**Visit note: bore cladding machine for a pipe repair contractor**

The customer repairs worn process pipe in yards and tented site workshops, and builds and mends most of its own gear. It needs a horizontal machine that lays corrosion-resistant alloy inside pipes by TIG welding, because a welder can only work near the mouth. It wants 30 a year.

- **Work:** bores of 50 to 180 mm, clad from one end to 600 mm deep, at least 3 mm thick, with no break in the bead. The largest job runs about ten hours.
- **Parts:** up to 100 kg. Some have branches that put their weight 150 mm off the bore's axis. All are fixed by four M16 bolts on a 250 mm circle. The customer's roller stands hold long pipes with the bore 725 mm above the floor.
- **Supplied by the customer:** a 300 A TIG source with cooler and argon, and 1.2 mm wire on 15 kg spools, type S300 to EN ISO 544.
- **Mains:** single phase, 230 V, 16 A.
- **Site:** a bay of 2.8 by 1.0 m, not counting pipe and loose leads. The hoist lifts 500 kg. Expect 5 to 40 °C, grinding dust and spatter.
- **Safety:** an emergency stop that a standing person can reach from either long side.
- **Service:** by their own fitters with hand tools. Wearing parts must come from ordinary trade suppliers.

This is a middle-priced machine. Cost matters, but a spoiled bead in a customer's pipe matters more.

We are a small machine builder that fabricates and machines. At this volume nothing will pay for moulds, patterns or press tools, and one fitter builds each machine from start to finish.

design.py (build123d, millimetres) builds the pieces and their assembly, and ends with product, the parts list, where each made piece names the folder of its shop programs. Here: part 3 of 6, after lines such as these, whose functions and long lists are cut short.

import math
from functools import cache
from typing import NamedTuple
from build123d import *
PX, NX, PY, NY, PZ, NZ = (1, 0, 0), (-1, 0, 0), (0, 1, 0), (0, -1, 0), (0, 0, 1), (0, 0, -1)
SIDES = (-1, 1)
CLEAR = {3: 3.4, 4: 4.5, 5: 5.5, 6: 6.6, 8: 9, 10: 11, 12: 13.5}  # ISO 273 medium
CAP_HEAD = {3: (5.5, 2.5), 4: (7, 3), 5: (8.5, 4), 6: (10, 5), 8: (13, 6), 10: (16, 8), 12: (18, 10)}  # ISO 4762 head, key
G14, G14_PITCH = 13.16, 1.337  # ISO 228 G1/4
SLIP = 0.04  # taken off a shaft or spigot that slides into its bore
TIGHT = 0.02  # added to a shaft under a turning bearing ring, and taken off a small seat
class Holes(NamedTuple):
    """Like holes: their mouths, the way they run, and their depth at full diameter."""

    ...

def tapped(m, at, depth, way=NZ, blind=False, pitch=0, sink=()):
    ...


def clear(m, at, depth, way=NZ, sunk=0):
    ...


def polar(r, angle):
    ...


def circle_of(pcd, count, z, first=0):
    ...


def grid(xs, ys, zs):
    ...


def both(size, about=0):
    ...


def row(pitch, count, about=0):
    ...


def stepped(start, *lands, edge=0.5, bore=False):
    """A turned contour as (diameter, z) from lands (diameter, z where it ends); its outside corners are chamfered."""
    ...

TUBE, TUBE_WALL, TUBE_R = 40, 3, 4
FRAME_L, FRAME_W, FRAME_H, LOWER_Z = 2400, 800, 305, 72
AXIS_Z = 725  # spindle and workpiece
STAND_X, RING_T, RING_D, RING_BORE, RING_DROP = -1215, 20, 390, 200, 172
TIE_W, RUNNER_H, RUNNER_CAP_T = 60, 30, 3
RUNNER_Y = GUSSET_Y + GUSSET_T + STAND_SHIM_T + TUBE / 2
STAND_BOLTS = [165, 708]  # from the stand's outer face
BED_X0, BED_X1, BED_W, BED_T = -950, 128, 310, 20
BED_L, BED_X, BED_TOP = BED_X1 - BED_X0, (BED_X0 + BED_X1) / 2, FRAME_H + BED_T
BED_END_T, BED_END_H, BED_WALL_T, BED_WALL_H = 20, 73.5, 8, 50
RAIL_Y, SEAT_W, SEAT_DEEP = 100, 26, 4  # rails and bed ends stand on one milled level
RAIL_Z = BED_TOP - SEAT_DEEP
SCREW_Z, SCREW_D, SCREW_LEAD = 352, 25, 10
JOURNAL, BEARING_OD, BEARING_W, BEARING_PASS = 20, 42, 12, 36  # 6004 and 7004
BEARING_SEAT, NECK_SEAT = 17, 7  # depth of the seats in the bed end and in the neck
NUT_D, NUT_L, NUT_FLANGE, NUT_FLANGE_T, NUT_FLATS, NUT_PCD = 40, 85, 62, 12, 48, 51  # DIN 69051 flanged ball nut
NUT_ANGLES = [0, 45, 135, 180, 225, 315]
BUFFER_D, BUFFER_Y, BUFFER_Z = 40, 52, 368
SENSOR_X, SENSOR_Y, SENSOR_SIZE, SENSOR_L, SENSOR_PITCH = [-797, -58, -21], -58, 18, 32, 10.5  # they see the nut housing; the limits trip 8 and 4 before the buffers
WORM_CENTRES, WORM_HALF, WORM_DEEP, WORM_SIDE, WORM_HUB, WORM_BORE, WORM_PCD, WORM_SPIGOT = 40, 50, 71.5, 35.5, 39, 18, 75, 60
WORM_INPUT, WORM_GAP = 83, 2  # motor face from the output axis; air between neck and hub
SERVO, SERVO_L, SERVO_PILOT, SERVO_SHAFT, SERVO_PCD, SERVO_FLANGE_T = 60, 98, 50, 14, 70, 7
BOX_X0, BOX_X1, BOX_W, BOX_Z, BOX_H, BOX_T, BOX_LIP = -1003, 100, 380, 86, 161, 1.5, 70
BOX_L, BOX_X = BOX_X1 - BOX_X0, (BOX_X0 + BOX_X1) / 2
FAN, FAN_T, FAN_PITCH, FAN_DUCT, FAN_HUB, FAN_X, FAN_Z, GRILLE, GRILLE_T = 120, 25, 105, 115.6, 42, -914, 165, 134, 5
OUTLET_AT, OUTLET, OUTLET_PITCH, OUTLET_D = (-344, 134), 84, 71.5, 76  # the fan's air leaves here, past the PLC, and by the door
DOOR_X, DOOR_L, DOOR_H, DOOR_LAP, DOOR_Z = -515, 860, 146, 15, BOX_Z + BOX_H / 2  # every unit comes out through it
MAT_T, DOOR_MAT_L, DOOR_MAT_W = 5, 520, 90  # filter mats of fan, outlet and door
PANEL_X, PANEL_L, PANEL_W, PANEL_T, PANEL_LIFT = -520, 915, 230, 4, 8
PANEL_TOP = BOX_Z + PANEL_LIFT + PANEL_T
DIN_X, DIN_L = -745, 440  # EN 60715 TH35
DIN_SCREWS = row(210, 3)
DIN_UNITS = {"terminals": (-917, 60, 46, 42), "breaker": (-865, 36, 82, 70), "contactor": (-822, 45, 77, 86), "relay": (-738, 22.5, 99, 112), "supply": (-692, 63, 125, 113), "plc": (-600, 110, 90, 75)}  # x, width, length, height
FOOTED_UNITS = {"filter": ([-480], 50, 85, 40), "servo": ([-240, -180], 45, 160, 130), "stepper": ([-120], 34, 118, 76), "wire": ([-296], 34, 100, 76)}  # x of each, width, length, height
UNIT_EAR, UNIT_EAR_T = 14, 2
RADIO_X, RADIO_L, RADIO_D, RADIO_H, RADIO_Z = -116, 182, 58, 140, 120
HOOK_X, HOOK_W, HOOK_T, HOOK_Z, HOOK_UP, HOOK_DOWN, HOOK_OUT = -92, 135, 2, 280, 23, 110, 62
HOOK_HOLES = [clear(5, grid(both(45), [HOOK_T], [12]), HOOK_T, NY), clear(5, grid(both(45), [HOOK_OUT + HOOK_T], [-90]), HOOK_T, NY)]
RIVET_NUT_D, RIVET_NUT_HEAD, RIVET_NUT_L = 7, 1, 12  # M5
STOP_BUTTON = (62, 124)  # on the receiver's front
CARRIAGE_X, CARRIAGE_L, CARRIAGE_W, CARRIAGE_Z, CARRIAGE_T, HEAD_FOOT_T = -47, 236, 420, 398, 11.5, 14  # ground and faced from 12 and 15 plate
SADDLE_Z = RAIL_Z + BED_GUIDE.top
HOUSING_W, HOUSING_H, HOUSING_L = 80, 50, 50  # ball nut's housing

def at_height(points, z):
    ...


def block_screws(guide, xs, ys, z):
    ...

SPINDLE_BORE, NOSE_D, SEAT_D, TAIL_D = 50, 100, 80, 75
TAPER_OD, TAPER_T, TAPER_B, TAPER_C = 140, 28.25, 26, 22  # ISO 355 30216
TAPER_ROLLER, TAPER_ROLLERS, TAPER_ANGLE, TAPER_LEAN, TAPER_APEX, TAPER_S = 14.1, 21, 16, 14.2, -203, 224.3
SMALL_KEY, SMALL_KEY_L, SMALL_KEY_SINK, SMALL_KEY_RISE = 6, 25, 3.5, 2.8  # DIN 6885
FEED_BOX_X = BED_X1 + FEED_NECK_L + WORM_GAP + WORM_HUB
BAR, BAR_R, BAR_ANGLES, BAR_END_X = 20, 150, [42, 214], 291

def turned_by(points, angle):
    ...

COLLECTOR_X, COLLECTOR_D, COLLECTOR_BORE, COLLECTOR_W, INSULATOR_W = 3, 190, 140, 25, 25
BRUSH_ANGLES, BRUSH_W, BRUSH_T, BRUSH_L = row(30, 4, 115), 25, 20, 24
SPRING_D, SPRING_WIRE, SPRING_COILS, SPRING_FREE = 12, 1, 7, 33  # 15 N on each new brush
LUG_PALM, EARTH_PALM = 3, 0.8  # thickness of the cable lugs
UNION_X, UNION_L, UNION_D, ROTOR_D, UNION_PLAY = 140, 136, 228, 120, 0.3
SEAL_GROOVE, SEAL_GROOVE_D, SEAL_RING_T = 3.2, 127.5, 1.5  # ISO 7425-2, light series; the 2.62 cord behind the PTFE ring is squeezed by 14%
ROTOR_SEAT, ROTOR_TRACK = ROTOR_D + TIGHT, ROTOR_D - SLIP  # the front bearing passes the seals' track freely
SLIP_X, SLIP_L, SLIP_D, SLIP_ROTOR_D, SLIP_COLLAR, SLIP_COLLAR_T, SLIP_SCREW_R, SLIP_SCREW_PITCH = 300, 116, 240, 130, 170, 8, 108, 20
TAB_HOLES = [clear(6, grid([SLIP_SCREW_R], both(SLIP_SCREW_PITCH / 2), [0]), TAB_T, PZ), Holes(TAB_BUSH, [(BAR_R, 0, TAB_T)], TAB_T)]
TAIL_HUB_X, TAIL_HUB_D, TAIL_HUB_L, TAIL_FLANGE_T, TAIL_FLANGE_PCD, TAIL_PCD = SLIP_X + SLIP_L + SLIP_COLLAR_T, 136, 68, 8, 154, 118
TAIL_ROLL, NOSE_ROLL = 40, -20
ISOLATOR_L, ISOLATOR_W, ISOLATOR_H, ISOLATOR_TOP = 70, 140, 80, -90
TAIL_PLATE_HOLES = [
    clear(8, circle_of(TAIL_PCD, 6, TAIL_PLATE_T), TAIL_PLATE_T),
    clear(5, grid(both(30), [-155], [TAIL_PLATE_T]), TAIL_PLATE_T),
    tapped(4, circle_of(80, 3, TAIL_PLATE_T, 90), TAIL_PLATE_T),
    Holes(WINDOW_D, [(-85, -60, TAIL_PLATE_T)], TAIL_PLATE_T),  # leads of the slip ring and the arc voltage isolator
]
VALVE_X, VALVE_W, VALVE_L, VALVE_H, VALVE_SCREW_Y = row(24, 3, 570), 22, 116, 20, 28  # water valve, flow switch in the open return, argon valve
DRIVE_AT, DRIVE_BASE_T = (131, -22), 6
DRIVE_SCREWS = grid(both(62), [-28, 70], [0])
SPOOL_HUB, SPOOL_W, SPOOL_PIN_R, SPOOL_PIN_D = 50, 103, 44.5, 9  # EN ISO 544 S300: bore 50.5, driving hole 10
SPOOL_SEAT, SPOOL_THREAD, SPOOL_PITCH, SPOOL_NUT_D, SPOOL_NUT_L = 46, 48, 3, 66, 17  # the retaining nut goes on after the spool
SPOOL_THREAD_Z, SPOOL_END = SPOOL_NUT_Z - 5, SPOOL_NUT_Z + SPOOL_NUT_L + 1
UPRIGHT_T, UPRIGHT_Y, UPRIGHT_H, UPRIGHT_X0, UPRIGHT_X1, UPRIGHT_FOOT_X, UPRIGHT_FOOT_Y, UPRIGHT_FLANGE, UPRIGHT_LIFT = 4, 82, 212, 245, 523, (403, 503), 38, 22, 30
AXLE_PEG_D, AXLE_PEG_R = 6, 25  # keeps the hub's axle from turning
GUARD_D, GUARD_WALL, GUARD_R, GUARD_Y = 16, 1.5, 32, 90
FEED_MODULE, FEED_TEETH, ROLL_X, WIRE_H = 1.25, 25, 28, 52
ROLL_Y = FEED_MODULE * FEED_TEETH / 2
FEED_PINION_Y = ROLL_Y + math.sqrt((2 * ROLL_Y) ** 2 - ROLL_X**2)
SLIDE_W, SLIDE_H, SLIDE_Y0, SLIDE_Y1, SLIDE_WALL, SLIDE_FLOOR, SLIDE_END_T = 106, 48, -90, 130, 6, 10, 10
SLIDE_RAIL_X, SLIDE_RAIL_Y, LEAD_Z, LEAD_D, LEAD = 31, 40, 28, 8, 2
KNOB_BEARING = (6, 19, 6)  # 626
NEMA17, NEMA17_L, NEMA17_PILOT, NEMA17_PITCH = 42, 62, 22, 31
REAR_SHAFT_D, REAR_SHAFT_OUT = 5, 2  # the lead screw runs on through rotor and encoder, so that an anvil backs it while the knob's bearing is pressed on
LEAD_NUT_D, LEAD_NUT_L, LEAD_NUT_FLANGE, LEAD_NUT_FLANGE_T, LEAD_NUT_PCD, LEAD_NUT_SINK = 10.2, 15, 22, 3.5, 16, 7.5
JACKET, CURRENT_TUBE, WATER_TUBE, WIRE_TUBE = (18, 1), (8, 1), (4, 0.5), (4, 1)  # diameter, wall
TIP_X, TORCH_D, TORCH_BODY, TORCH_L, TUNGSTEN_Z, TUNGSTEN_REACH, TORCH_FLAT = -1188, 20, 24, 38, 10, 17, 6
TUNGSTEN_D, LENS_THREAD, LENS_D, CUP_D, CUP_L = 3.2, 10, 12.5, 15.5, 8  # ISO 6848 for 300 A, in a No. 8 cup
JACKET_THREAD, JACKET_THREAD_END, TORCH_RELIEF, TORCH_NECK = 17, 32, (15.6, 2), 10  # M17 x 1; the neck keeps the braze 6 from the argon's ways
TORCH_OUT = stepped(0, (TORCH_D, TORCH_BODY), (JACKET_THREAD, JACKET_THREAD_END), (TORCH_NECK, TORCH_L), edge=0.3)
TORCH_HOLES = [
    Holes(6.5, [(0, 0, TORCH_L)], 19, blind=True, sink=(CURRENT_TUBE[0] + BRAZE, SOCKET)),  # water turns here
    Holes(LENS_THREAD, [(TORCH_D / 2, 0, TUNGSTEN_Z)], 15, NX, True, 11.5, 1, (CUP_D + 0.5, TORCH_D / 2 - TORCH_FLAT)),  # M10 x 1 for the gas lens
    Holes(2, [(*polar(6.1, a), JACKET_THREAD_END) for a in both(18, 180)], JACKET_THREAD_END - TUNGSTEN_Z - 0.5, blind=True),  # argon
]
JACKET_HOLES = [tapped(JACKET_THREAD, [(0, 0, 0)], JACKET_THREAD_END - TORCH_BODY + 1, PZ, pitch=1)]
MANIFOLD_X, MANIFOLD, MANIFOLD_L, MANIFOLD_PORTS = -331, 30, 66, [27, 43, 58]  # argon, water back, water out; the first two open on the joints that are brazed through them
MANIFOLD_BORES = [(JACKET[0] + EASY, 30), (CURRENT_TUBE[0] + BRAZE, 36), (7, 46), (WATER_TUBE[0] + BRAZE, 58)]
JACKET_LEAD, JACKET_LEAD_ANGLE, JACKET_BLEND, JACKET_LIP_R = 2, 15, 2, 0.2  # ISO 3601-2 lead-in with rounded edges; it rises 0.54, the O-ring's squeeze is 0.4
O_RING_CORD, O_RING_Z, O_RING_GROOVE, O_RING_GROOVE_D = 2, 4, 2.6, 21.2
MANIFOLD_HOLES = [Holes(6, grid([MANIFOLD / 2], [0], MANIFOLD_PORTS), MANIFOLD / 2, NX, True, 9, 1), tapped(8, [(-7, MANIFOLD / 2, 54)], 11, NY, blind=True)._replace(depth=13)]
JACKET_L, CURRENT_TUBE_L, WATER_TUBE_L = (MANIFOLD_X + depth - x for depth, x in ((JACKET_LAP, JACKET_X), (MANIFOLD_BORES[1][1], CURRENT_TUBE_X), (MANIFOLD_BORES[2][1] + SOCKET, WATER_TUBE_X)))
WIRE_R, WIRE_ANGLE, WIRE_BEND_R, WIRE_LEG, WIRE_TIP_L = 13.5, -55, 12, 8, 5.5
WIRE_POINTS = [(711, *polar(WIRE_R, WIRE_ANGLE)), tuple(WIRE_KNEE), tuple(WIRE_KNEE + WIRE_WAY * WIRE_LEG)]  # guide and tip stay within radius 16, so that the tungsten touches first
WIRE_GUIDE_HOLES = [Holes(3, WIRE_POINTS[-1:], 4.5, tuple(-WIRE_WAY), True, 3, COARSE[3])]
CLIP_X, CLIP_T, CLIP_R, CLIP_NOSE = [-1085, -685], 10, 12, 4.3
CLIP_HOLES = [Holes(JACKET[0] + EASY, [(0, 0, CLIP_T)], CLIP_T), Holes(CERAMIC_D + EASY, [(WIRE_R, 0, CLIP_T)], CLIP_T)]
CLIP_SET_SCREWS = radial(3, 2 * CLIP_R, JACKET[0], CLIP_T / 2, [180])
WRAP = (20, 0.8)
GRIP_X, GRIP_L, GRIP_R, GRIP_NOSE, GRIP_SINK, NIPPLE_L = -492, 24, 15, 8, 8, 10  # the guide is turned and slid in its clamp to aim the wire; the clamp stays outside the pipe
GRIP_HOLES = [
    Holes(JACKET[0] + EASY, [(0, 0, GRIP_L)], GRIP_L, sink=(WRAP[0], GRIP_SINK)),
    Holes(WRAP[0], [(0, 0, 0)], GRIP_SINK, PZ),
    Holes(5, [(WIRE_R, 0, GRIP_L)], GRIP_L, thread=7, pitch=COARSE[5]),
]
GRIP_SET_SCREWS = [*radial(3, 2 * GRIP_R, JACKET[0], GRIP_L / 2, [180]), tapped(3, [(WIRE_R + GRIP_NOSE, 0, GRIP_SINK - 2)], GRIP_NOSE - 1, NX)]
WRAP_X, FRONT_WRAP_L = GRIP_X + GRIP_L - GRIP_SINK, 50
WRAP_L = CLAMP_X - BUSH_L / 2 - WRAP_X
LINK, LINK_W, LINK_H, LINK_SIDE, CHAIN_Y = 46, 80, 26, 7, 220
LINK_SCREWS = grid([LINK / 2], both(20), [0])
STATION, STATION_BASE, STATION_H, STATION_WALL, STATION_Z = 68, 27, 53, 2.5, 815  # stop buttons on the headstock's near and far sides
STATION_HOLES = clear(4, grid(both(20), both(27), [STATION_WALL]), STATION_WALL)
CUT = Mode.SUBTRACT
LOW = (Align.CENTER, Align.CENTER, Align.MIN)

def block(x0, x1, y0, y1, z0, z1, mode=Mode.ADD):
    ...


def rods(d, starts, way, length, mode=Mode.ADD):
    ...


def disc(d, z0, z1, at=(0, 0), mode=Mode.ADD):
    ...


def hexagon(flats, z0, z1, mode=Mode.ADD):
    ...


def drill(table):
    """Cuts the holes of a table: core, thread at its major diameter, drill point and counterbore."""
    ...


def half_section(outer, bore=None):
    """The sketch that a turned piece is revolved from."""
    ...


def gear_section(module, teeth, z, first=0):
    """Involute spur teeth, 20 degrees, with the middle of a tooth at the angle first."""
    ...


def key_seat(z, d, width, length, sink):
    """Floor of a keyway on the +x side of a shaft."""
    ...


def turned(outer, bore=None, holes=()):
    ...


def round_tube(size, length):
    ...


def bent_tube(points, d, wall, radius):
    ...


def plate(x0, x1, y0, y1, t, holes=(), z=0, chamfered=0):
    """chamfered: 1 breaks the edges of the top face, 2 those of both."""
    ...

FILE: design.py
def jacket_section():
    """The tube's wall, with the cone at its rear end that opens the O-ring."""
    outer, inner = JACKET[0] / 2, JACKET[0] / 2 - JACKET[1]
    crest, lip = (outer, JACKET_L - JACKET_LEAD), (outer - JACKET_LEAD * math.tan(math.radians(JACKET_LEAD_ANGLE)), JACKET_L)
    with BuildSketch(Plane.XZ) as section:
        Polygon((inner, 0), (outer, 0), crest, lip, (inner, JACKET_L), align=None)
        fillet(section.vertices().sort_by_distance(crest)[0], JACKET_BLEND)
        fillet(section.vertices().sort_by_distance(lip)[0], JACKET_LIP_R)
    return section.sketch


def make_lance_jacket():
    with BuildPart() as jacket:
        revolve(jacket_section(), Axis.Z)
        drill(JACKET_HOLES)
    return jacket.part


def make_current_tube():
    return round_tube(CURRENT_TUBE, CURRENT_TUBE_L)


def make_water_tube():
    return round_tube(WATER_TUBE, WATER_TUBE_L)


def make_lance_sleeve():
    return round_tube(WRAP, WRAP_L)


def make_front_lance_sleeve():
    return round_tube(WRAP, FRONT_WRAP_L)


def make_torch_head():
    with BuildPart() as head:
        revolve(half_section(TORCH_OUT), Axis.Z)
        with BuildSketch(Plane.XY.offset(TORCH_BODY)):  # relief of the jacket's thread
            Circle(TORCH_D / 2)
            Circle(TORCH_RELIEF[0] / 2, mode=CUT)
        extrude(amount=TORCH_RELIEF[1], mode=CUT)
        drill(TORCH_HOLES)
    return head.part


def make_lance_manifold():
    with BuildPart() as manifold:
        Box(MANIFOLD, MANIFOLD, MANIFOLD_L, align=LOW)
        revolve(half_section(stepped(0, *MANIFOLD_BORES, edge=0)), Axis.Z, mode=CUT)
        disc(O_RING_GROOVE_D, *both(O_RING_GROOVE / 2, O_RING_Z), mode=CUT)
        drill(MANIFOLD_HOLES)
    return manifold.part


def make_wire_guide():
    with BuildPart() as guide:
        add(bent_tube(WIRE_POINTS, *WIRE_TUBE, WIRE_BEND_R))
        drill(WIRE_GUIDE_HOLES)
    return guide.part


def guide_carrier(large, small, length, holes):
    """Round the jacket, with a nose round the wire guide."""
    touch = math.degrees(math.acos((large - small) / WIRE_R))
    with BuildPart() as carrier:
        with BuildSketch():
            with BuildLine():
                back = CenterArc((0, 0), large, touch, 360 - 2 * touch)
                nose = ThreePointArc(*[Vector(polar(small, angle)) + (WIRE_R, 0) for angle in (-touch, 0, touch)])
                Line(back @ 1, nose @ 0)
                Line(nose @ 1, back @ 0)
            make_face()
        extrude(amount=length)
        drill(holes)
    return carrier.part


def make_guide_clip():
    return guide_carrier(CLIP_R, CLIP_NOSE, CLIP_T, CLIP_HOLES + CLIP_SET_SCREWS)


def make_guide_clamp():
    return guide_carrier(GRIP_R, GRIP_NOSE, GRIP_L, GRIP_HOLES + GRIP_SET_SCREWS)


# ================================================================ standard parts
def shank(m, length):
    revolve(half_section([(0.8 * m, -length), (m, 0.1 * m - length), (m, 0)]), Axis.Z)


@cache
def make_cap_screw(m, length):
    head, key = CAP_HEAD[m]
    with BuildPart() as screw:
        shank(m, length)
        revolve(half_section([(head, 0), (head, 0.9 * m), (0.9 * head, m)]), Axis.Z)
        hexagon(key, 0.45 * m, m, CUT)
    return screw.part


@cache
def make_button_screw(m, length):
    with BuildPart() as screw:
        shank(m, length)
        with BuildSketch(Plane.XZ):
            with BuildLine():
                Polyline((0.4 * m, 0.55 * m), (0, 0.55 * m), (0, 0), (0.95 * m, 0), (0.95 * m, 0.08 * m))
                RadiusArc((0.95 * m, 0.08 * m), (0.4 * m, 0.55 * m), -m)
            make_face()
        revolve(axis=Axis.Z)
        hexagon(0.6 * m, 0.22 * m, m, CUT)
    return screw.part


@cache
def make_set_screw(m, length):
    with BuildPart() as screw:
        shank(m, length)
        hexagon(m / 2, -0.39 * length, 0, CUT)
    return screw.part


@cache
def make_tapping_screw():
    with BuildPart() as screw:
        revolve(half_section([(0.8, -9.5), (4.2, -6.1), (4.2, 0), (8, 0), (8, 2), (5.2, 3.5)]), Axis.Z)
        for x, y in ((2, 0.4), (0.4, 2)):
            block(-x, x, -y, y, 1.6, 3.5, CUT)
    return screw.part


@cache
def make_ring(bore, outer, width):
    return round_tube((outer, (outer - bore) / 2), width)


def make_nut(m, flats, height, collar=0):
    """The collar holds a nylon insert."""
    with BuildPart() as nut:
        hexagon(flats, 0, height)
        if collar:
            revolve(half_section([(0.94 * flats, height), (0.8 * flats, height + collar)]), Axis.Z)
        disc(m, 0, height + collar, mode=CUT)
    return nut.part


def make_rivet_nut():
    return turned(stepped(-RIVET_NUT_L, (RIVET_NUT_D, 0), (10, RIVET_NUT_HEAD), edge=0), stepped(-RIVET_NUT_L, (5, -6.5), (5.6, RIVET_NUT_HEAD), edge=0))


def make_stud():
    return turned([(5, 0), (5, 9.4), (3.8, 10)])


def make_grommet(hole, bore, wall, rim, lip, far_lip=True):
    """From the wall's outer face."""
    start = -wall - lip * far_lip
    return turned(stepped(start, *[(rim, -wall)] * far_lip, (hole, 0), (rim, lip), edge=0.5), stepped(start, (bore, lip), bore=True))


def make_tube_plug():
    bore = GUARD_D - 2 * GUARD_WALL
    return turned(stepped(-11, *[land for z in (-9, -6, -3) for land in ((bore - 2, z), (bore, z + 1))], (bore - 2, 0), (GUARD_D, 2), edge=0) + [(GUARD_D - 4, 4)])


def make_clinch_nut(m, neck, body, height):
    return turned(stepped(-0.9, (neck, 0), (body, height), edge=0), [(m, -0.9), (m, height)])


def make_dowel(d, length):
    return turned(stepped(0, (d, length), edge=d / 10))


@cache
def make_key(width, height, length):
    with BuildPart() as key:
        with BuildSketch():
            SlotOverall(length, width)
        extrude(amount=height)
    return key.part


def make_lock_nut(m, outer, width, slot):
    """KMK, with a locking insert in its thread."""
    with BuildPart() as nut:
        revolve(half_section([(outer - 6, 0), (outer, 2), (outer, width)], [(m, 0), (m, width)]), Axis.Z)
        with PolarLocations(outer / 2, 4):
            Box(slot, slot, width, align=LOW, mode=CUT)
    return nut.part


def make_face_lock_nut(m, outer, width):
    """Turned by a face spanner and locked by axial screws, so that it can be set inside a bore."""
    with BuildPart() as nut:
        revolve(half_section([(outer - 6, 0), (outer, 2), (outer, width)], [(m, 0), (m, width)]), Axis.Z)
        rods(6, circle_of((m + outer) / 2, 4, width), NZ, 7, CUT)
        with BuildSketch(Plane.XY.offset(width)):  # sockets of the locking screws
            with PolarLocations((m + outer) / 4, 4, 45):
                RegularPolygon(1.5, 6, major_radius=False)
        extrude(amount=-3, mode=CUT)
    return nut.part


def make_circlip():
    """DIN 471, 20 x 1.2."""
    with BuildPart() as clip:
        with BuildSketch():
            Circle(12.1)
            with Locations((11, 0)):
                RectangleRounded(5, 10, 1.5)
                Rectangle(6, 1.5, mode=CUT)
            with Locations((11.3, -2.8), (11.3, 2.8)):
                Circle(1, mode=CUT)
            Circle(9.5, mode=CUT)
        extrude(amount=1.2)
    return clip.part


@cache
def make_inner_ring(bore, outer, width):
    return make_ring(bore, round(bore + 0.32 * (outer - bore), 1), width)


@cache
def make_outer_ring(bore, outer, width):
    """With its balls and shields."""
    shield, land = round(bore + 0.32 * (outer - bore), 1) + 0.2, outer - 0.3 * (outer - bore)
    return turned([(outer, 0), (outer, width)], stepped(0, (land, 0.3), (shield, width - 0.3), (land, width), edge=0))


def make_taper_cup():
    slope = math.tan(math.radians(TAPER_ANGLE))
    with BuildPart() as ring:
        Cylinder(TAPER_OD / 2, TAPER_C, align=LOW)
        fillet(ring.edges().filter_by(GeomType.CIRCLE).sort_by(Axis.Z)[0], 2)
        Cone(0.04 - TAPER_APEX * slope, 0.04 + (TAPER_C - TAPER_APEX) * slope, TAPER_C, align=LOW, mode=CUT)
    return ring.part


@cache
def make_taper_cone():
    half = math.radians(TAPER_ANGLE - TAPER_LEAN)
    slope, long = math.tan(math.radians(TAPER_LEAN) - half), 0.68 * TAPER_B
    low, high = TAPER_T - 0.87 * TAPER_B, TAPER_T - 0.19 * TAPER_B  # the raceway lies between two ribs
    d_low, d_high = (2 * (z - TAPER_APEX) * slope + 0.1 for z in (low, high))
    cage, flare, strip = (SEAT_D + TAPER_OD) / 4 + 0.2 * TAPER_ROLLER, 0.41 * TAPER_B * math.tan(math.radians(TAPER_LEAN)), 0.12 * TAPER_ROLLER
    with BuildPart() as ring:
        with Locations((0, 0, (low + high) / 2)):
            Cone(cage - flare, cage + flare, 0.82 * TAPER_B)
            Cone(cage - flare - strip, cage + flare - strip, 0.82 * TAPER_B, mode=CUT)
        with Locations(*[Rot(0, 0, 360 * k / TAPER_ROLLERS) * Pos(0, 0, TAPER_APEX) * Rot(0, TAPER_LEAN, 0) * Pos(0, 0, TAPER_S) for k in range(TAPER_ROLLERS)]):
            Cone((TAPER_S - long / 2) * math.tan(half), (TAPER_S + long / 2) * math.tan(half), long)
        ribs = [(d_low + 2 * strip, TAPER_T - TAPER_B), (d_low + 2 * strip, low), (d_low, low), (d_high, high), (d_high + 0.7 * TAPER_ROLLER, high), (d_high + 0.7 * TAPER_ROLLER, TAPER_T)]
        revolve(half_section(ribs, [(SEAT_D, TAPER_T - TAPER_B), (SEAT_D, TAPER_T - 2), (SEAT_D + 4, TAPER_T)]), Axis.Z)
    return ring.part


def make_shaft_seal(shaft, outer, width):
    r, room = shaft / 2, (outer - shaft) / 2
    case = [(0.93, 0), (1, 0.1), (1, 0.9), (0.93, 1), (0.76, 1), (0.72, 0.95), (0.72, 0.28)]
    lip = [(0.3, 0.28), (0.25, 0.42), (0.3, 0.56), (0.3, 0.76), (0.36, 0.8), (0.36, 0.88), (0.3, 0.95), (0.23, 0.95), (0, 0.72), (0.205, 0.28), (0.22, 0)]
    with BuildPart() as seal:
        with BuildSketch(Plane.XZ):
            Polygon(*[(r + a * room, b * width) for a, b in case], *[(r + a * width, b * width) for a, b in lip], align=None)
            with Locations((r + 0.34 * width, 0.66 * width)):
                Circle(0.07 * width)  # garter spring
        revolve(axis=Axis.Z)
    return seal.part


def make_rotary_seal():
    half = SEAL_GROOVE / 2 - 0.1
    return turned(stepped(-half, (ROTOR_D + 2 * SEAL_RING_T, half), edge=0), stepped(-half, (ROTOR_TRACK, half), edge=0.3, bore=True))


def make_energiser():
    """The O-ring that presses the PTFE ring on the rotor, drawn as squeezed"""
    inner, outer = ROTOR_D / 2 + SEAL_RING_T, SEAL_GROOVE_D / 2
    with BuildPart() as ring:
        with BuildSketch(Plane.XZ):
            with Locations(((inner + outer) / 2, 0)):
                SlotOverall(SEAL_GROOVE - 0.3, outer - inner, rotation=90)
        revolve(axis=Axis.Z)
    return ring.part


def make_o_ring():
    with BuildPart() as ring:
        Torus((JACKET[0] + O_RING_CORD) / 2, O_RING_CORD / 2)
    return ring.part


def make_buffer():
    return turned(stepped(-18, (8, 0), (BUFFER_D, BUFFER_D), edge=0.8))


def rail_section(guide, play):
    w, n, h = guide.width / 2 + play, guide.waist / 2 + play, guide.height
    side = [(w, -play), (w, h * 0.45), (n, h * 0.58), (n, h * 0.68), (w, h * 0.8), (w, h * 0.95 + play), (w - h * 0.05, h + play)]
    with BuildSketch(Plane.YZ) as section:
        Polygon(*side, *[(-y, z) for y, z in side[::-1]], align=None)
    return section.sketch


def make_rail(guide):
    with BuildPart() as rail:
        extrude(rail_section(guide, 0), guide.length / 2, both=True)
        drill([rail_holes(guide)])
    return rail.part


def rail_holes(guide):
    return Holes(guide.hole[0], grid(row(guide.pitch, guide.holes), [0], [guide.height]), guide.height, sink=guide.hole[1:])


def block_taps(guide):
    return [tapped(guide.taps[1], block_screws(guide, [0], [0], guide.top), guide.taps[2])]


def make_rail_block(guide):
    caps, steel, width = guide.block
    with BuildPart() as runner:
        block(*both(steel / 2), *both(width / 2), guide.gap, guide.top)
        block(*both(caps / 2), *both(0.485 * width), guide.gap, 0.95 * guide.top)
        extrude(rail_section(guide, 0.15), caps / 2, both=True, mode=CUT)
        drill(block_taps(guide))
    return runner.part


# ================================================================ bought drive units
SCREW_SHOULDER = BED_X1 - BEARING_SEAT
SCREW_L = SCREW_SHOULDER - BED_X0 - BEARING_SEAT + 1
SCREW_THREAD = (2 * BEARING_W - 1, 2 * BEARING_W + 11)  # M20 x 1
WORM_TAPS = [tapped(6, circle_of(WORM_PCD, 4, -WORM_SIDE, 45), 10, PZ), tapped(5, [(WORM_INPUT, y - WORM_CENTRES, z) for y, z, _ in circle_of(SERVO_PCD, 4, 0, 45)], 10, NX)]
STEPPER_TAPS = [tapped(3, grid(both(NEMA17_PITCH / 2), both(NEMA17_PITCH / 2), [0]), 4.5, PZ)]
LEAD_SHOULDER = SLIDE_Y0 - SLIDE_Y1 - 2 * SLIDE_END_T + KNOB_BEARING[2] + 0.5  # from the stepper's face; the stepper's own bearings take the thrust


def make_ball_screw():
    """From the shoulder at its fixed bearings; the ends are machined to order."""
    with BuildPart() as screw:
        revolve(half_section(stepped(-SCREW_L - BEARING_W - 3.3, (JOURNAL, -SCREW_L), (SCREW_D, 0), (JOURNAL, SCREW_THREAD[1]), (WORM_BORE - SLIP, FEED_BOX_X + WORM_HUB - SCREW_SHOULDER))), Axis.Z)
        with BuildSketch(Plane.XY.offset(-SCREW_L - BEARING_W)):
            Circle(SCREW_D / 2)
            Circle(9.5, mode=CUT)
        extrude(amount=-1.3, mode=CUT)
        extrude(key_seat(FEED_BOX_X - SCREW_SHOULDER, WORM_BORE, SMALL_KEY, SMALL_KEY_L, SMALL_KEY_SINK), SMALL_KEY, mode=CUT)
    return screw.part


NUT_HOLES = clear(6, [(*polar(NUT_PCD / 2, a), NUT_FLANGE_T) for a in NUT_ANGLES], NUT_FLANGE_T)


def make_ball_nut():
    with BuildPart() as nut:
        with BuildSketch():
            Circle(NUT_FLANGE / 2)
            Rectangle(NUT_FLANGE, NUT_FLATS, mode=Mode.INTERSECT)
        extrude(amount=NUT_FLANGE_T)
        disc(NUT_D - SLIP, NUT_FLANGE_T - NUT_L, 0)
        disc(SCREW_D + 0.4, -NUT_L, NUT_L, mode=CUT)
        drill([NUT_HOLES])
    return nut.part


@cache
def make_worm_case():
    """Output along z, worm along x; the motor's flange looks toward +x."""
    worm = [(-WORM_HALF, -WORM_CENTRES, 0)]
    with BuildPart() as case:
        with BuildSketch():
            with Locations((0, (WORM_HALF - WORM_DEEP) / 2)):
                RectangleRounded(2 * WORM_HALF, WORM_HALF + WORM_DEEP, 5)
        extrude(amount=WORM_SIDE, both=True)
        for side in SIDES:
            with BuildSketch(Plane.XY.offset(side * WORM_SIDE)):  # recessed flanks round the bearing bosses
                with Locations((0, (WORM_HALF - WORM_DEEP) / 2)):
                    RectangleRounded(2 * WORM_HALF - 10, WORM_HALF + WORM_DEEP - 10, 4)
                Circle(WORM_PCD / 2 + 6, mode=CUT)
            extrude(amount=-side * 12, mode=CUT)
            rods(WORM_SPIGOT, [(0, 0, side * WORM_SIDE)], (0, 0, side), 2.5)
        with Locations(*grid([0], [WORM_HALF, -WORM_DEEP], row(8, 5))):  # cooling fins
            Box(2 * WORM_HALF - 24, 10, 5, mode=CUT)
        block(-WORM_HALF, 1.5 - WORM_HALF, -12, 16, -18, 18, CUT)  # seat of the rating plate
        feet = both(WORM_SIDE - 5.5)
        rods(6.5, grid(both(35), [WORM_HALF], feet), NY, 5.5, CUT)
        rods(6.5, grid(both(35), [-WORM_DEEP], feet), PY, 5.5, CUT)
        rods(6.5, grid([-WORM_HALF], [-55, 35], feet), PX, 5.5, CUT)
        rods(54, [(WORM_HALF - 1, -WORM_CENTRES, 0)], PX, WORM_INPUT - WORM_HALF)
        with BuildSketch(Plane.YZ.offset(WORM_INPUT)):
            with Locations((-WORM_CENTRES, 0)):
                RectangleRounded(SERVO + 4, SERVO + 4, 5)
        extrude(amount=-22)
        disc(30.1, -WORM_HUB, WORM_HUB, mode=CUT)
        disc(60, -9.2, 9.2, mode=CUT)
        rods(22.1, worm, PX, WORM_HALF + WORM_INPUT, CUT)
        rods(40, worm, PX, 4, CUT)
        rods(SERVO_PILOT, [(WORM_INPUT, -WORM_CENTRES, 0)], NX, 4, CUT)
        drill(WORM_TAPS)
    return case.part


@cache
def make_worm_wheel():
    with BuildPart() as wheel:
        revolve(half_section(stepped(-WORM_HUB, (30, -9), (57, 9), (30, WORM_HUB)), [(WORM_BORE, -WORM_HUB), (WORM_BORE, WORM_HUB)]), Axis.Z)
        block(0, WORM_BORE / 2 + SMALL_KEY_RISE, *both(SMALL_KEY / 2), -WORM_HUB, WORM_HUB, CUT)
    return wheel.part


@cache
def make_worm():
    """From the motor's face."""
    with BuildPart() as worm:
        disc(22, 4.2 - WORM_HALF - WORM_INPUT, -3.2)
        disc(SERVO_SHAFT, -31, 0, mode=CUT)
        block(0, 9.3, -2.5, 2.5, -31, 0, CUT)
    return worm.part


@cache
def make_worm_plug():
    return turned(stepped(0, (40, 4)))


SERVO_HOLES = clear(5, circle_of(SERVO_PCD, 4, SERVO_FLANGE_T, 45), SERVO_FLANGE_T)


@cache
def make_servo_motor():
    with BuildPart() as motor:
        with BuildSketch():
            RectangleRounded(SERVO, SERVO, 4)
        extrude(amount=SERVO_FLANGE_T)
        for size, z0, z1 in ((SERVO, SERVO_FLANGE_T, 14), (SERVO - 1.5, 14, SERVO_L - 22), (SERVO, SERVO_L - 22, SERVO_L - 14)):
            with BuildSketch(Plane.XY.offset(z0)):
                Rectangle(size, size)
                with PolarLocations(SERVO_PCD / 2 + 4, 4, 45):
                    Circle(9.5, mode=CUT)
            extrude(amount=z1 - z0)
        disc(SERVO_PILOT - SLIP, -3, 0)
        block(-9, 9, SERVO / 2 - 2, SERVO / 2 + 12, 52, 74)  # power plug
        revolve(half_section(stepped(-3, (SERVO_SHAFT + 0.1, 17.8), (33, 66.2), (SERVO_SHAFT + 0.1, SERVO_L), edge=0)), Axis.Z, mode=CUT)
        drill([SERVO_HOLES])
    return motor.part


@cache
def make_servo_encoder():
    with BuildPart() as cap:
        with BuildSketch(Plane.XY.offset(SERVO_L - 14)):
            Rectangle(SERVO, SERVO)
            with PolarLocations(SERVO_PCD / 2 + 4, 4, 45):
                Circle(9.5, mode=CUT)
        extrude(amount=14)
        block(-7, 7, SERVO / 2 - 2, SERVO / 2 + 10, SERVO_L - 13, SERVO_L - 1)  # signal plug
    return cap.part


@cache
def make_servo_rotor():
    with BuildPart() as rotor:
        revolve(half_section(stepped(-30, (SERVO_SHAFT, 18), (32, 66), (SERVO_SHAFT, SERVO_L - 15))), Axis.Z)
        block(0, 9, -2.5, 2.5, -28, -8)
    return rotor.part


def make_slide_stepper():
    with BuildPart() as motor:
        with BuildSketch() as outline:
            Rectangle(NEMA17, NEMA17)
            chamfer(outline.vertices(), 3)
        extrude(amount=NEMA17_L - 20)
        disc(38, NEMA17_L - 20, NEMA17_L)  # encoder
        block(NEMA17 / 2 - 4, NEMA17 / 2 + 6, -8, 8, 30, 56)  # plug
        disc(NEMA17_PILOT - SLIP, -2, 0)
        revolve(half_section(stepped(-2, (LEAD_D + 0.1, 7.8), (26.4, 34.2), (REAR_SHAFT_D + 1, NEMA17_L), edge=0)), Axis.Z, mode=CUT)
        drill(STEPPER_TAPS)
    return motor.part


def make_lead_screw():
    return turned(stepped(LEAD_SHOULDER - KNOB_BEARING[2] - 15, (KNOB_BEARING[0] - TIGHT, LEAD_SHOULDER - KNOB_BEARING[2] - 1), (KNOB_BEARING[0] + TIGHT / 4, LEAD_SHOULDER), (LEAD_D, 8), (26, 34),
                          (REAR_SHAFT_D, NEMA17_L + REAR_SHAFT_OUT), edge=0.3))


LEAD_NUT_HOLES = clear(3, circle_of(LEAD_NUT_PCD, 4, LEAD_NUT_FLANGE_T, 45), LEAD_NUT_FLANGE_T)


def make_lead_nut():
    return turned(stepped(LEAD_NUT_FLANGE_T - LEAD_NUT_L, (LEAD_NUT_D, 0), (LEAD_NUT_FLANGE, LEAD_NUT_FLANGE_T), edge=0),
                  stepped(LEAD_NUT_FLANGE_T - LEAD_NUT_L, (LEAD_D + 0.1, LEAD_NUT_FLANGE_T), edge=0), [LEAD_NUT_HOLES])


# ---------------------------------------------------------------- four-roll wire drive, from the underside of its base, midway between the rolls; the wire runs along x
DRIVE_TOP, PIN_D = 38, 10
FEED_ROLLS, PRESSURE_ROLLS = grid(both(ROLL_X), [ROLL_Y], [DRIVE_TOP]), grid(both(ROLL_X), [-ROLL_Y], [DRIVE_TOP])
ROLL_H, TENSION_X, INLET_X, OUTLET_X = 19, 86, 122, -134
DRIVE_TAPS = [tapped(6, grid(both(TENSION_X), [2], [WIRE_H + 9]), 10, PY), *[tapped(6, [(s * (TENSION_X + 8), 0, WIRE_H)], 8, (-s, 0, 0)) for s in SIDES]]
DRIVE_BASE_HOLES = clear(5, at_height(DRIVE_SCREWS, DRIVE_BASE_T), DRIVE_BASE_T)
LINER_TAPS = [tapped(5, [(0, 0, -OUTLET_X)], 7)]


def make_drive_base():
    with BuildPart() as base:
        with BuildSketch():
            with Locations((0, 20)):
                RectangleRounded(152, 120, 8)
        extrude(amount=DRIVE_BASE_T)
        drill([DRIVE_BASE_HOLES])
    return base.part


def make_drive_housing():
    with BuildPart() as housing:
        with BuildSketch(Plane.XY.offset(DRIVE_BASE_T)):
            with Locations((0, 7)):
                RectangleRounded(104, 86, 12)
            with Locations((0, 12)):
                RectangleRounded(144, 62, 6)
        extrude(amount=DRIVE_TOP - DRIVE_BASE_T)
        rods(52, [(12, 49, DRIVE_BASE_T + 27)], PY, 63)  # motor
        fillet(housing.edges().filter_by(GeomType.CIRCLE).sort_by(Axis.Y)[-1], 5)
        for side in SIDES:
            block(side * 52, side * (TENSION_X + 8), -7, 12, DRIVE_TOP - 8, WIRE_H + 6)  # carries a wire guide
            block(side * (TENSION_X - 8), side * (TENSION_X + 8), 2, 12, WIRE_H, WIRE_H + 15)  # and a tension rod
        block(-8, 8, -30, 6, DRIVE_TOP, DRIVE_TOP + ROLL_H + 0.4)  # middle guide and the arms' pivots
        rods(PIN_D, FEED_ROLLS, PZ, ROLL_H + 0.4)
        rods(18, at_height(FEED_ROLLS, DRIVE_TOP + ROLL_H + 0.4), PZ, 6)
        rods(2, [(-100, 0, WIRE_H)], PX, 200, CUT)
        disc(PIN_D + 0.1, 10, DRIVE_TOP, (0, FEED_PINION_Y), CUT)
        disc(35, 15.8, 26.2, (0, FEED_PINION_Y), CUT)
        drill(DRIVE_TAPS)
    return housing.part


def make_drive_pinion():
    with BuildPart() as pinion:
        extrude(gear_section(FEED_MODULE, FEED_TEETH, DRIVE_TOP + 0.2), 8, dir=PZ)
        revolve(half_section(stepped(11, (PIN_D, 16), (34, 26), (PIN_D, DRIVE_TOP + 10))), Axis.Z)
    return pinion.part


@cache
def make_feed_roll():
    rim, groove = 2 * ROLL_Y - 0.3, WIRE_H - DRIVE_TOP
    with BuildPart() as roll:
        extrude(gear_section(FEED_MODULE, FEED_TEETH, 0.2), 8, dir=PZ)
        revolve(half_section([(24, 8), (24, 9), (rim, 9), (rim, groove - 0.7), (rim - 1.4, groove), (rim, groove + 0.7), (rim, ROLL_H + 0.2)]), Axis.Z)
        disc(PIN_D + 0.1, 0, ROLL_H + 1, mode=CUT)
    return roll.part


def make_pressure_arms():
    top = DRIVE_TOP + ROLL_H + 0.4
    with BuildPart() as arms:
        with BuildSketch(Plane.XY.offset(top)):
            with BuildLine():
                Polyline((0, -32), (14, -32), (44, -24), (TENSION_X - 14, -17), (TENSION_X + 8, -17), (TENSION_X + 8, -9), (18, -9), (0, -18), close=True)
            make_face()
            mirror(about=Plane.YZ)
        extrude(amount=9, dir=PZ)
        rods(PIN_D, at_height(PRESSURE_ROLLS, top), NZ, ROLL_H - 1)
        rods(12, at_height(PRESSURE_ROLLS + [(0, -25)], top + 9), PZ, 3)
        rods(6.2, grid(both(TENSION_X), [0], [WIRE_H + 9]), NY, 20, CUT)
    return arms.part


@cache
def make_tension_knob():
    with BuildPart() as knob:
        revolve(half_section(stepped(-12, (6, 17), (22, 31), (29, 78), edge=1.5)), Axis.Z)
        rods(4, circle_of(31, 10, 36), PZ, 42, CUT)
    return knob.part


def make_wire_inlet():
    return turned(stepped(TENSION_X + 1, (6, TENSION_X + 8), (9, INLET_X - 18), (20, INLET_X)), [(2, TENSION_X + 1), (2, INLET_X - 4), (8, INLET_X)])


def make_wire_outlet():
    return turned(stepped(TENSION_X + 1, (6, TENSION_X + 8), (20, TENSION_X + 30), (13, -OUTLET_X)), [(2, TENSION_X + 1), (2, -OUTLET_X)], LINER_TAPS)


SPOOL_TAPS = [tapped(10, [(0, 0, 0)], 20, PZ)]


def make_spool_axle():
    with BuildPart() as axle:
        revolve(half_section([(88, 0), (88, 4), (70, 6), (68, 14), (50, 16), (50, 30), (20, 30), (20, SPOOL_END + 0.2)]), Axis.Z)
        disc(AXLE_PEG_D, -UPRIGHT_T, 0, (0, -AXLE_PEG_R))
        drill(SPOOL_TAPS)
    return axle.part

def make_spool_drum():
    """Takes an EN ISO 544 S300 spool; the pin couples it to the brake."""
    with BuildPart() as drum:
        revolve(half_section(stepped(30.2, (64, SPOOL_SEAT), (SPOOL_HUB, SPOOL_THREAD_Z), (SPOOL_THREAD, SPOOL_END), edge=1.5)), Axis.Z)
        with BuildSketch(Plane.XY.offset(SPOOL_SEAT)):
            SlotCenterPoint((0, -SPOOL_PIN_R / 2), (0, -SPOOL_PIN_R), 2 * SPOOL_PIN_D)
        extrude(amount=-10)
        disc(SPOOL_PIN_D, SPOOL_SEAT, SPOOL_SEAT + 14, (0, -SPOOL_PIN_R))
        disc(20.2, 0, SPOOL_END, mode=CUT)
        rods(5, circle_of(SPOOL_HUB + 2, 6, SPOOL_SEAT + 6), PZ, 84, CUT)
    return drum.part


def make_spool_nut():
    """Clamps the spool against the drum's shoulder and turns with it; it comes off over the brake knob."""
    with BuildPart() as nut:
        revolve(half_section(stepped(0, (SPOOL_NUT_D, 5), (SPOOL_NUT_D - 6, SPOOL_NUT_L), edge=1), [(SPOOL_THREAD, 0), (SPOOL_THREAD, SPOOL_NUT_L)]), Axis.Z)
        rods(10, circle_of(SPOOL_NUT_D, 10, 5), PZ, SPOOL_NUT_L, CUT)
    return nut.part


def make_spool_brake_knob():
    with BuildPart() as knob:
        revolve(half_section(stepped(SPOOL_END + 0.2, (40, SPOOL_END + 7), (22, SPOOL_END + 20), edge=2)), Axis.Z)
        block(-17, 17, -4, 4, SPOOL_END + 6, SPOOL_END + 16)
    return knob.part


# ================================================================ bought electrics and fittings
SLIP_STATOR_TAPS = [tapped(6, [p for a in BAR_ANGLES for p in turned_by(TAB_HOLES[0].at, a)], 12, PZ)]
SLIP_ROTOR_TAPS = [tapped(5, circle_of(TAIL_FLANGE_PCD, 6, SLIP_L + SLIP_COLLAR_T), SLIP_COLLAR_T - 0.3)]
ISOLATOR_TAPS = [tapped(5, at_height(TAIL_PLATE_HOLES[1].at, 0), 10)]
RADIO_TAPS = [tapped(5, [(HOOK_X - RADIO_X + x, 0, HOOK_Z - RADIO_Z + z) for x, _, z in HOOK_HOLES[1].at], 10, NY)]
SENSOR_HOLES = Holes(3.2, grid(both(SENSOR_PITCH / 2), [0], [SENSOR_SIZE]), SENSOR_SIZE)
VALVE_HOLES = clear(4, grid([0], both(VALVE_SCREW_Y), [VALVE_H]), VALVE_H)
GRILLE_HOLES = clear(4, grid(both(FAN_PITCH / 2), both(FAN_PITCH / 2), [GRILLE_T]), GRILLE_T)
OUTLET_HOLES = clear(4, grid(both(OUTLET_PITCH / 2), both(OUTLET_PITCH / 2), [3]), 3)
DIN_HOLES = clear(4, grid(DIN_SCREWS, [0], [1]), 1)
DIN_H = 7.5
ELBOW_H, ELBOW_REACH, FITTING_H, GLAND_H = 15.5, 23.5, 19, 26


def make_slip_ring_stator():
    with BuildPart() as stator:
        revolve(half_section(stepped(0, (SLIP_D, 8), (SLIP_D - 3, SLIP_L - 12), (SLIP_D, SLIP_L), edge=1),
                             stepped(0, (SLIP_ROTOR_D + 0.2, 14), (SLIP_D - 12, SLIP_L - 14), (SLIP_ROTOR_D + 0.2, SLIP_L), edge=0)), Axis.Z)
        heads = circle_of(190, 6, SLIP_L + 3)  # screws of its end cover
        rods(9, heads, NZ, 3)
        rods(3.5, heads, NZ, 2, CUT)
        drill(SLIP_STATOR_TAPS)
    return stator.part


def make_slip_ring_rotor():
    tracks = [land for z in row(2.8, 30, SLIP_L / 2) for land in ((SLIP_ROTOR_D + 4, z - 0.9), (SLIP_ROTOR_D + 8, z + 0.9))]
    end = SLIP_L + SLIP_COLLAR_T
    return turned(stepped(-4, (SLIP_ROTOR_D, 14.2), *tracks, (SLIP_ROTOR_D + 4, SLIP_L - 14.2), (SLIP_ROTOR_D, SLIP_L + 0.3), (SLIP_COLLAR, end), edge=0), [(TAIL_D, -4), (TAIL_D, end)], SLIP_ROTOR_TAPS)


def make_brush():
    """From the collector's axis."""
    with BuildPart() as brush:
        with BuildSketch(Plane.XY.offset(COLLECTOR_D / 2 + BRUSH_L)) as section:
            Rectangle(BRUSH_W, BRUSH_T)
            chamfer(section.vertices(), 3.5)
        extrude(amount=-BRUSH_L - 2)
        rods(SPRING_D - 2 * SPRING_WIRE - 0.1, [(0, 0, COLLECTOR_D / 2 + BRUSH_L)], PZ, 3)  # seats the spring
        rods(COLLECTOR_D, [(0, -BRUSH_T, 0)], PY, 2 * BRUSH_T, CUT)
    return brush.part


def make_cable_lug(m, barrel, palm=LUG_PALM):
    """Its barrel points along x."""
    with BuildPart() as lug:
        with BuildSketch():
            with Locations((m / 2, 0)):
                SlotCenterToCenter(m, 2 * m)
        extrude(amount=palm)
        rods(barrel, [(1.4 * m, 0, barrel / 2 + 0.2)], PX, 2 * m)
        disc(m + 0.4, 0, palm, mode=CUT)
    return lug.part


@cache
def make_elbow():
    """G1/4; its tube leaves along x."""
    with BuildPart() as elbow:
        disc(G14, -7, 0)
        hexagon(16, 0, 5.5)
        disc(14, 5.5, ELBOW_H)
        rods(15, [(-7.5, 0, ELBOW_H)], PX, ELBOW_REACH + 7.5)
        disc(5.6, -7, ELBOW_H, mode=CUT)
        rods(8, [(-4, 0, ELBOW_H)], PX, 30, CUT)
    return elbow.part


def make_fitting():
    with BuildPart() as fitting:
        revolve(half_section(stepped(-5, (6, 0), (11.8, FITTING_H), edge=0.4)), Axis.Z)
        hexagon(12, 0, 4)
        revolve(half_section(stepped(-5, (3, 2), (6, FITTING_H), edge=0)), Axis.Z, mode=CUT)
    return fitting.part


def make_valve():
    with BuildPart() as valve:
        block(*both(VALVE_W / 2), *both(VALVE_L / 2), 0, VALVE_H)
        ports = grid([0], both(VALVE_L / 2 - 10), [VALVE_H + 14])
        rods(13, ports, NZ, 14)
        for tube, port in zip((6, 8), ports):
            rods(tube, [port], NZ, 22, CUT)
        drill([VALVE_HOLES])
    return valve.part


def make_valve_coil():
    with BuildPart() as coil:
        with BuildSketch(Plane.XY.offset(VALVE_H)):
            RectangleRounded(VALVE_W - 1, 34, 3)
        extrude(amount=26)
        disc(12, VALVE_H + 26, VALVE_H + 30)
    return coil.part


def make_flow_switch():
    with BuildPart() as switch:
        add(make_valve())
        block(-8, 8, -17, 17, VALVE_H, VALVE_H + 20)  # reed contact and its plug
        fillet(switch.faces().sort_by(Axis.Z)[-1].edges(), 2)
    return switch.part


def make_gas_lens():
    """From the flat on the torch head; the argon passes round the collet, and the screens are left off"""
    with BuildPart() as lens:
        revolve(half_section(stepped(-7, (LENS_THREAD, 0), (LENS_D, 2.5), edge=0.3), [(TUNGSTEN_D, -7), (TUNGSTEN_D, 2.5)]), Axis.Z)
        rods(1.8, circle_of(6.2, 8, -7), PZ, 10, CUT)
    return lens.part


def make_gas_cup():
    return turned([(CUP_D, 0), (CUP_D, CUP_L - 2), (CUP_D - 1, CUP_L)], [(LENS_D, 0), (LENS_D, CUP_L)])


def make_tungsten():
    return turned([(TUNGSTEN_D, -9), (TUNGSTEN_D, TUNGSTEN_REACH - TORCH_FLAT - 3), (0.8, TUNGSTEN_REACH - TORCH_FLAT)])


def make_wire_tip():
    with BuildPart() as tip:
        revolve(half_section([(3, -3), (3, 0), (4, 0), (4, 2.5), (2.4, WIRE_TIP_L)], [(2, -3), (1.4, -2), (1.4, WIRE_TIP_L)]), Axis.Z)
        for side in SIDES:
            block(side * 1.6, side * 2, -2, 2, 0.5, WIRE_TIP_L, CUT)  # spanner flats
    return tip.part


def make_liner_nipple():
    with BuildPart() as nipple:
        revolve(half_section(stepped(-6, (5, 0), (5.9, NIPPLE_L), edge=0.2)), Axis.Z)
        hexagon(6, 0, 3)
        revolve(half_section(stepped(-6, (2, 2), (5, NIPPLE_L), edge=0)), Axis.Z, mode=CUT)
    return nipple.part


def make_arc_isolator():
    with BuildPart() as isolator:
        block(*both(ISOLATOR_W / 2), ISOLATOR_TOP - ISOLATOR_H, ISOLATOR_TOP, -ISOLATOR_L, 0)
        fillet(isolator.edges().filter_by(Axis.Z), 4)
        drill(ISOLATOR_TAPS)
    return isolator.part


def make_limit_sensor():
    return plate(*both(SENSOR_SIZE / 2), *both(SENSOR_L / 2), SENSOR_SIZE, [SENSOR_HOLES])


def make_barrel_sensor(m, flats, inside, outside):
    """With its nut, from the wall that it is screwed into."""
    with BuildPart() as sensor:
        revolve(half_section(stepped(-inside, (m, outside - 8), (0.75 * m, outside))), Axis.Z)
        hexagon(flats, 0, 4)
    return sensor.part


def make_radio_receiver():
    """From the middle of its lower rear edge."""
    with BuildPart() as radio:
        block(*both(RADIO_L / 2), -RADIO_D, 0, 0, RADIO_H)
        chamfer(radio.edges().filter_by(Axis.Y), 12)
        fillet(radio.faces().sort_by(Axis.Y)[0].edges(), 3)
        block(-RADIO_L / 2 - 7, -RADIO_L / 2, 6 - RADIO_D, -6, 21, RADIO_H - 21)  # aerial's housing
        with BuildSketch(Plane.XZ):  # notch at the terminal lid
            with Locations((44.75, 0)):
                Rectangle(8, 8, rotation=45)
        extrude(amount=RADIO_D, mode=CUT)
        block(-70, 40, -RADIO_D, 0.6 - RADIO_D, 24, 122, CUT)  # seat of the wiring label
        block(44, 45.5, -RADIO_D, 1 - RADIO_D, 0, RADIO_H, CUT)  # seam of the terminal lid
        rods(16, [(STOP_BUTTON[0], -RADIO_D, STOP_BUTTON[1])], PY, 32, CUT)
        drill(RADIO_TAPS)
    return radio.part


def make_stop_button():
    return turned([(16, -28), (16, 0), (22, 0), (22, 4), (14, 4), (14, 9), (30, 9), (30, 15), (24, 19)])


def station_shell(z0, z1, open_end):
    with BuildPart() as shell:
        with BuildSketch(Plane.XY.offset(z0)):
            RectangleRounded(STATION, STATION, 5)
        extrude(amount=z1 - z0)
        offset(amount=-STATION_WALL, openings=shell.faces().sort_by(Axis.Z)[open_end])
    return shell.part


def make_station_base():
    with BuildPart() as base:
        add(station_shell(0, STATION_BASE, -1))
        rods(22, [(0, -STATION / 2, STATION_BASE / 2)], NY, 20)  # cable gland
        rods(13, [(0, 0, STATION_BASE / 2)], NY, STATION, CUT)  # with a two-hole insert where two leads share it
        drill([STATION_HOLES])
    return base.part


def make_station_lid():
    with BuildPart() as lid:
        add(station_shell(STATION_BASE, STATION_H, 0))
        disc(22, STATION_BASE, STATION_H, mode=CUT)
    return lid.part


def make_station_button():
    """From the lid's face, with its contact block."""
    return turned([(36, -40), (36, -STATION_WALL), (22, -STATION_WALL), (22, 0), (30, 0), (30, 12), (22, 12), (22, 24), (40, 24), (40, 34), (30, 39)])


def make_fan():
    with BuildPart() as frame:
        with BuildSketch(Plane.XY, Plane.XY.offset(FAN_T - 4)):
            RectangleRounded(FAN, FAN, 6.3)
        extrude(amount=4)
        disc(FAN - 0.4, 0, FAN_T)
        disc(FAN_DUCT, 0, FAN_T, mode=CUT)
        with BuildSketch():
            Circle(FAN_HUB / 2)
            Rectangle(FAN_DUCT + 1, 4.4)
            Rectangle(4.4, FAN_DUCT + 1)
        extrude(amount=3.4)
        rods(4.3, at_height(GRILLE_HOLES.at, 0), PZ, FAN_T, CUT)
    return frame.part


def make_fan_impeller():
    with BuildPart() as impeller:
        revolve(half_section(stepped(3.8, (FAN_HUB, FAN_T - 0.5), edge=1)), Axis.Z)
        with Locations((0, 0, 14.2)):
            with PolarLocations(36, 7):
                Box(37, 24, 1.2, rotation=(42, 0, 0))
    return impeller.part


def make_grille(size, duct, holes):
    with BuildPart() as grille:
        with BuildSketch():
            RectangleRounded(size, size, 8)
            for r in range(round(duct / 2), 10, -8):
                Circle(r, mode=CUT)
                Circle(r - 5.5)
            for angle in (30, 90, 150):
                Rectangle(duct + 4, 4, rotation=angle)
        extrude(amount=holes.depth)
        drill([holes])
    return grille.part


def make_filter_mat(duct):
    return turned([(duct + 3, 0), (duct + 3, MAT_T)])


def make_filter_cover(duct):
    """Clips onto a finger guard, over its mat."""
    with BuildPart() as cover:
        disc(duct + 7, 0, MAT_T + 2)
        disc(duct + 3.2, 0, MAT_T, mode=CUT)
        disc(duct - 4, MAT_T, MAT_T + 2, mode=CUT)
        block(*both(duct / 2), *both(2), MAT_T, MAT_T + 2)
        block(*both(2), *both(duct / 2), MAT_T, MAT_T + 2)
    return cover.part


def make_door_mat():
    """Behind the door's slots."""
    return plate(*both(DOOR_MAT_L / 2), *both(DOOR_MAT_W / 2), MAT_T, z=-MAT_T)


def make_gland():
    with BuildPart() as gland:
        revolve(half_section([(20, -8), (20, 10), (24, 10), (24, GLAND_H - 5), (18, GLAND_H)]), Axis.Z)
        hexagon(25, 0, 5.5)
        hexagon(25, 11, 18)
        disc(13, -8, GLAND_H, mode=CUT)
    return gland.part


def make_din_rail():
    side = [(13.5, 0), (13.5, DIN_H - 1), (17.5, DIN_H - 1), (17.5, DIN_H), (12.5, DIN_H), (12.5, 1)]
    with BuildPart() as rail:
        with BuildSketch(Plane.YZ):
            Polygon(*side, *[(-y, z) for y, z in side[::-1]], align=None)
        extrude(amount=DIN_L / 2, both=True)
        drill([DIN_HOLES])
    return rail.part


def make_din_unit(kind):
    """From the top of the rail, whose lips its foot grips."""
    _, width, length, height = DIN_UNITS[kind]
    with BuildPart() as unit:
        block(*both(width / 2), *both(length / 2), -4, 0.7 * height)
        block(*both(width / 2), *both(length / 2 - 14), 0, height)
        block(-width, width, -17.5, 17.5, -1, 0, CUT)
        block(-width, width, -16.9, 16.9, -4, 0, CUT)
        rods(5, grid(row(9, int(width // 9)), both(length / 2 - 7), [0.7 * height]), NZ, 4, CUT)  # terminals
    return unit.part


def unit_holes(kind):
    return clear(4, grid([0], both((FOOTED_UNITS[kind][2] + UNIT_EAR) / 2), [UNIT_EAR_T]), UNIT_EAR_T)


def make_footed_unit(kind):
    _, width, length, height = FOOTED_UNITS[kind]
    with BuildPart() as unit:
        block(*both(width / 2), *both(length / 2), 0, height - 10)
        block(*both(width / 2), *both(length / 2 + UNIT_EAR), 0, UNIT_EAR_T)
        with Locations(*grid([0], both(length / 4), [height - 5])):  # plugs
            Box(14, length / 3, 10)
        with Locations(*grid([width / 2], row(10, int(length // 12)), [height / 2 - 2])):  # fins
            Box(8, 5, height - 22, mode=CUT)
        drill([unit_holes(kind)])
    return unit.part


def make_plug(d, length):
    with BuildPart() as plug:
        revolve(half_section(stepped(0, (0.9 * d, 0.3 * length), (d, length), edge=2)), Axis.Z)
    return plug.part


LINK_FLOOR = 3
LINK_HOLES = clear(5, at_height(LINK_SCREWS, LINK_FLOOR - LINK_H / 2), LINK_FLOOR)


def make_chain_link(floors=SIDES):
    """From its first pin, along x; the chain bends toward +z. An end link has one floor, with two screw holes."""
    half, inside, middle = LINK_H / 2, LINK_W / 2 - LINK_SIDE, (LINK_W - LINK_SIDE) / 2
    with BuildPart() as link:
        for side in SIDES:
            block(half + 1, LINK - half - 1, side * inside, side * LINK_W / 2, -half, half)
            block(0, LINK / 2, side * inside, side * (middle - 0.1), -half, half)
            rods(LINK_H, [(0, side * inside, 0)], (0, side, 0), LINK_SIDE / 2 - 0.1)
            rods(8, [(0, side * inside, 0)], (0, side, 0), LINK_SIDE)
            block(LINK / 2, LINK, side * (middle + 0.1), side * LINK_W / 2, -half, half)
            rods(LINK_H, [(LINK, side * (middle + 0.1), 0)], (0, side, 0), LINK_SIDE / 2 - 0.1)
        rods(8.2, [(LINK, -LINK_W, 0)], PY, 2 * LINK_W, CUT)
        for side in floors:
            gap = 2 if side < 0 else 5.5
            block(gap, LINK - half - 1, -inside, inside, side * half, side * (half - LINK_FLOOR))
            block(gap, LINK - gap, 0.3 - inside, inside - 0.3, side * half, side * (half - LINK_FLOOR))
        if len(floors) == 1:
            rods(CLEAR[5], at_height(LINK_SCREWS, -half), PZ, LINK_H, CUT)
    return link.part


# ================================================================ places
def facing(way, across):
    return lambda x, y=0, z=0: Plane((x, y, z), x_dir=across, z_dir=way).location


east, west, south, north = facing(PX, PY), facing(NX, NY), facing(NY, PX), facing(PY, NX)  # a piece's z points that way, its y up
FLIP = Rot(180, 0, 0)


def spin(angle):
    return Rot(0, 0, angle)


def seats(places, *tables, lift=0):
    """Where screws bear in these holes of a piece at these places; their z points out of the hole."""
    return [place * Plane(Vector(mouth) + Vector(holes.way) * ((holes.sink[1] if holes.sink else 0) - lift), z_dir=-Vector(holes.way)).location
            for place in (places if isinstance(places, list) else [places]) for holes in tables for mouth in holes.at]


def set_screws(place, tables, shaft, length):
    """Set screws with their tips on a shaft."""
    return [place * Plane(Vector(0, 0, holes.at[0][2]) - Vector(holes.way) * (shaft / 2 + length), z_dir=-Vector(holes.way)).location for holes in tables]


AXIS = Pos(0, 0, AXIS_Z)
NOSE, TAIL = AXIS * Rot(NOSE_ROLL, 0, 0), AXIS * Rot(TAIL_ROLL, 0, 0)
POST_X, POST_Y, TOP_Z, LOW_Z = (FRAME_L - TUBE) / 2, (FRAME_W - TUBE) / 2, FRAME_H - TUBE / 2, LOWER_Z + TUBE / 2
UPRIGHT = Rot(0, 90, 0)
BED = Pos(BED_X, 0, FRAME_H)
BED_ENDS = [west(BED_X0 + BED_END_T, 0, RAIL_Z), east(BED_X1 - BED_END_T, 0, RAIL_Z)]
RAILS = [Pos(BED_X, y, RAIL_Z) for y in both(RAIL_Y)]
STAND_SEATS = [side(STAND_X + x, s * (RUNNER_Y + TUBE / 2), FRAME_H + RUNNER_H / 2) for s, side in zip(SIDES, (south, north)) for x in STAND_BOLTS]
SCREW = east(SCREW_SHOULDER, 0, SCREW_Z)
FIXED_BEARINGS, FLOATING_BEARING = [SCREW * Pos(0, 0, z) for z in (0, BEARING_W)], SCREW * Pos(0, 0, -SCREW_L - BEARING_W)
SENSORS = [Pos(x, SENSOR_Y, BED_TOP) for x in SENSOR_X]
WAY_COVER = Pos(BED_X, 0, RAIL_Z + BED_END_H)
SADDLE, CARRIAGE = Pos(CARRIAGE_X, 0, SADDLE_Z), Pos(CARRIAGE_X, 0, CARRIAGE_Z)
HEAD_FOOT = CARRIAGE * Pos(0, 0, CARRIAGE_T)
BALL_NUT = east(CARRIAGE_X + HOUSING_L / 2, 0, SCREW_Z)
TUB, PANEL = Pos(BOX_X, 0, BOX_Z), Pos(PANEL_X, 0, PANEL_TOP - PANEL_T)
LID, DOOR = TUB * Pos(0, 0, BOX_H), north(DOOR_X, BOX_W / 2, DOOR_Z)
GRILLE_SEAT, OUTLET_SEAT = south(FAN_X, -BOX_W / 2, FAN_Z), south(OUTLET_AT[0], -BOX_W / 2, OUTLET_AT[1])
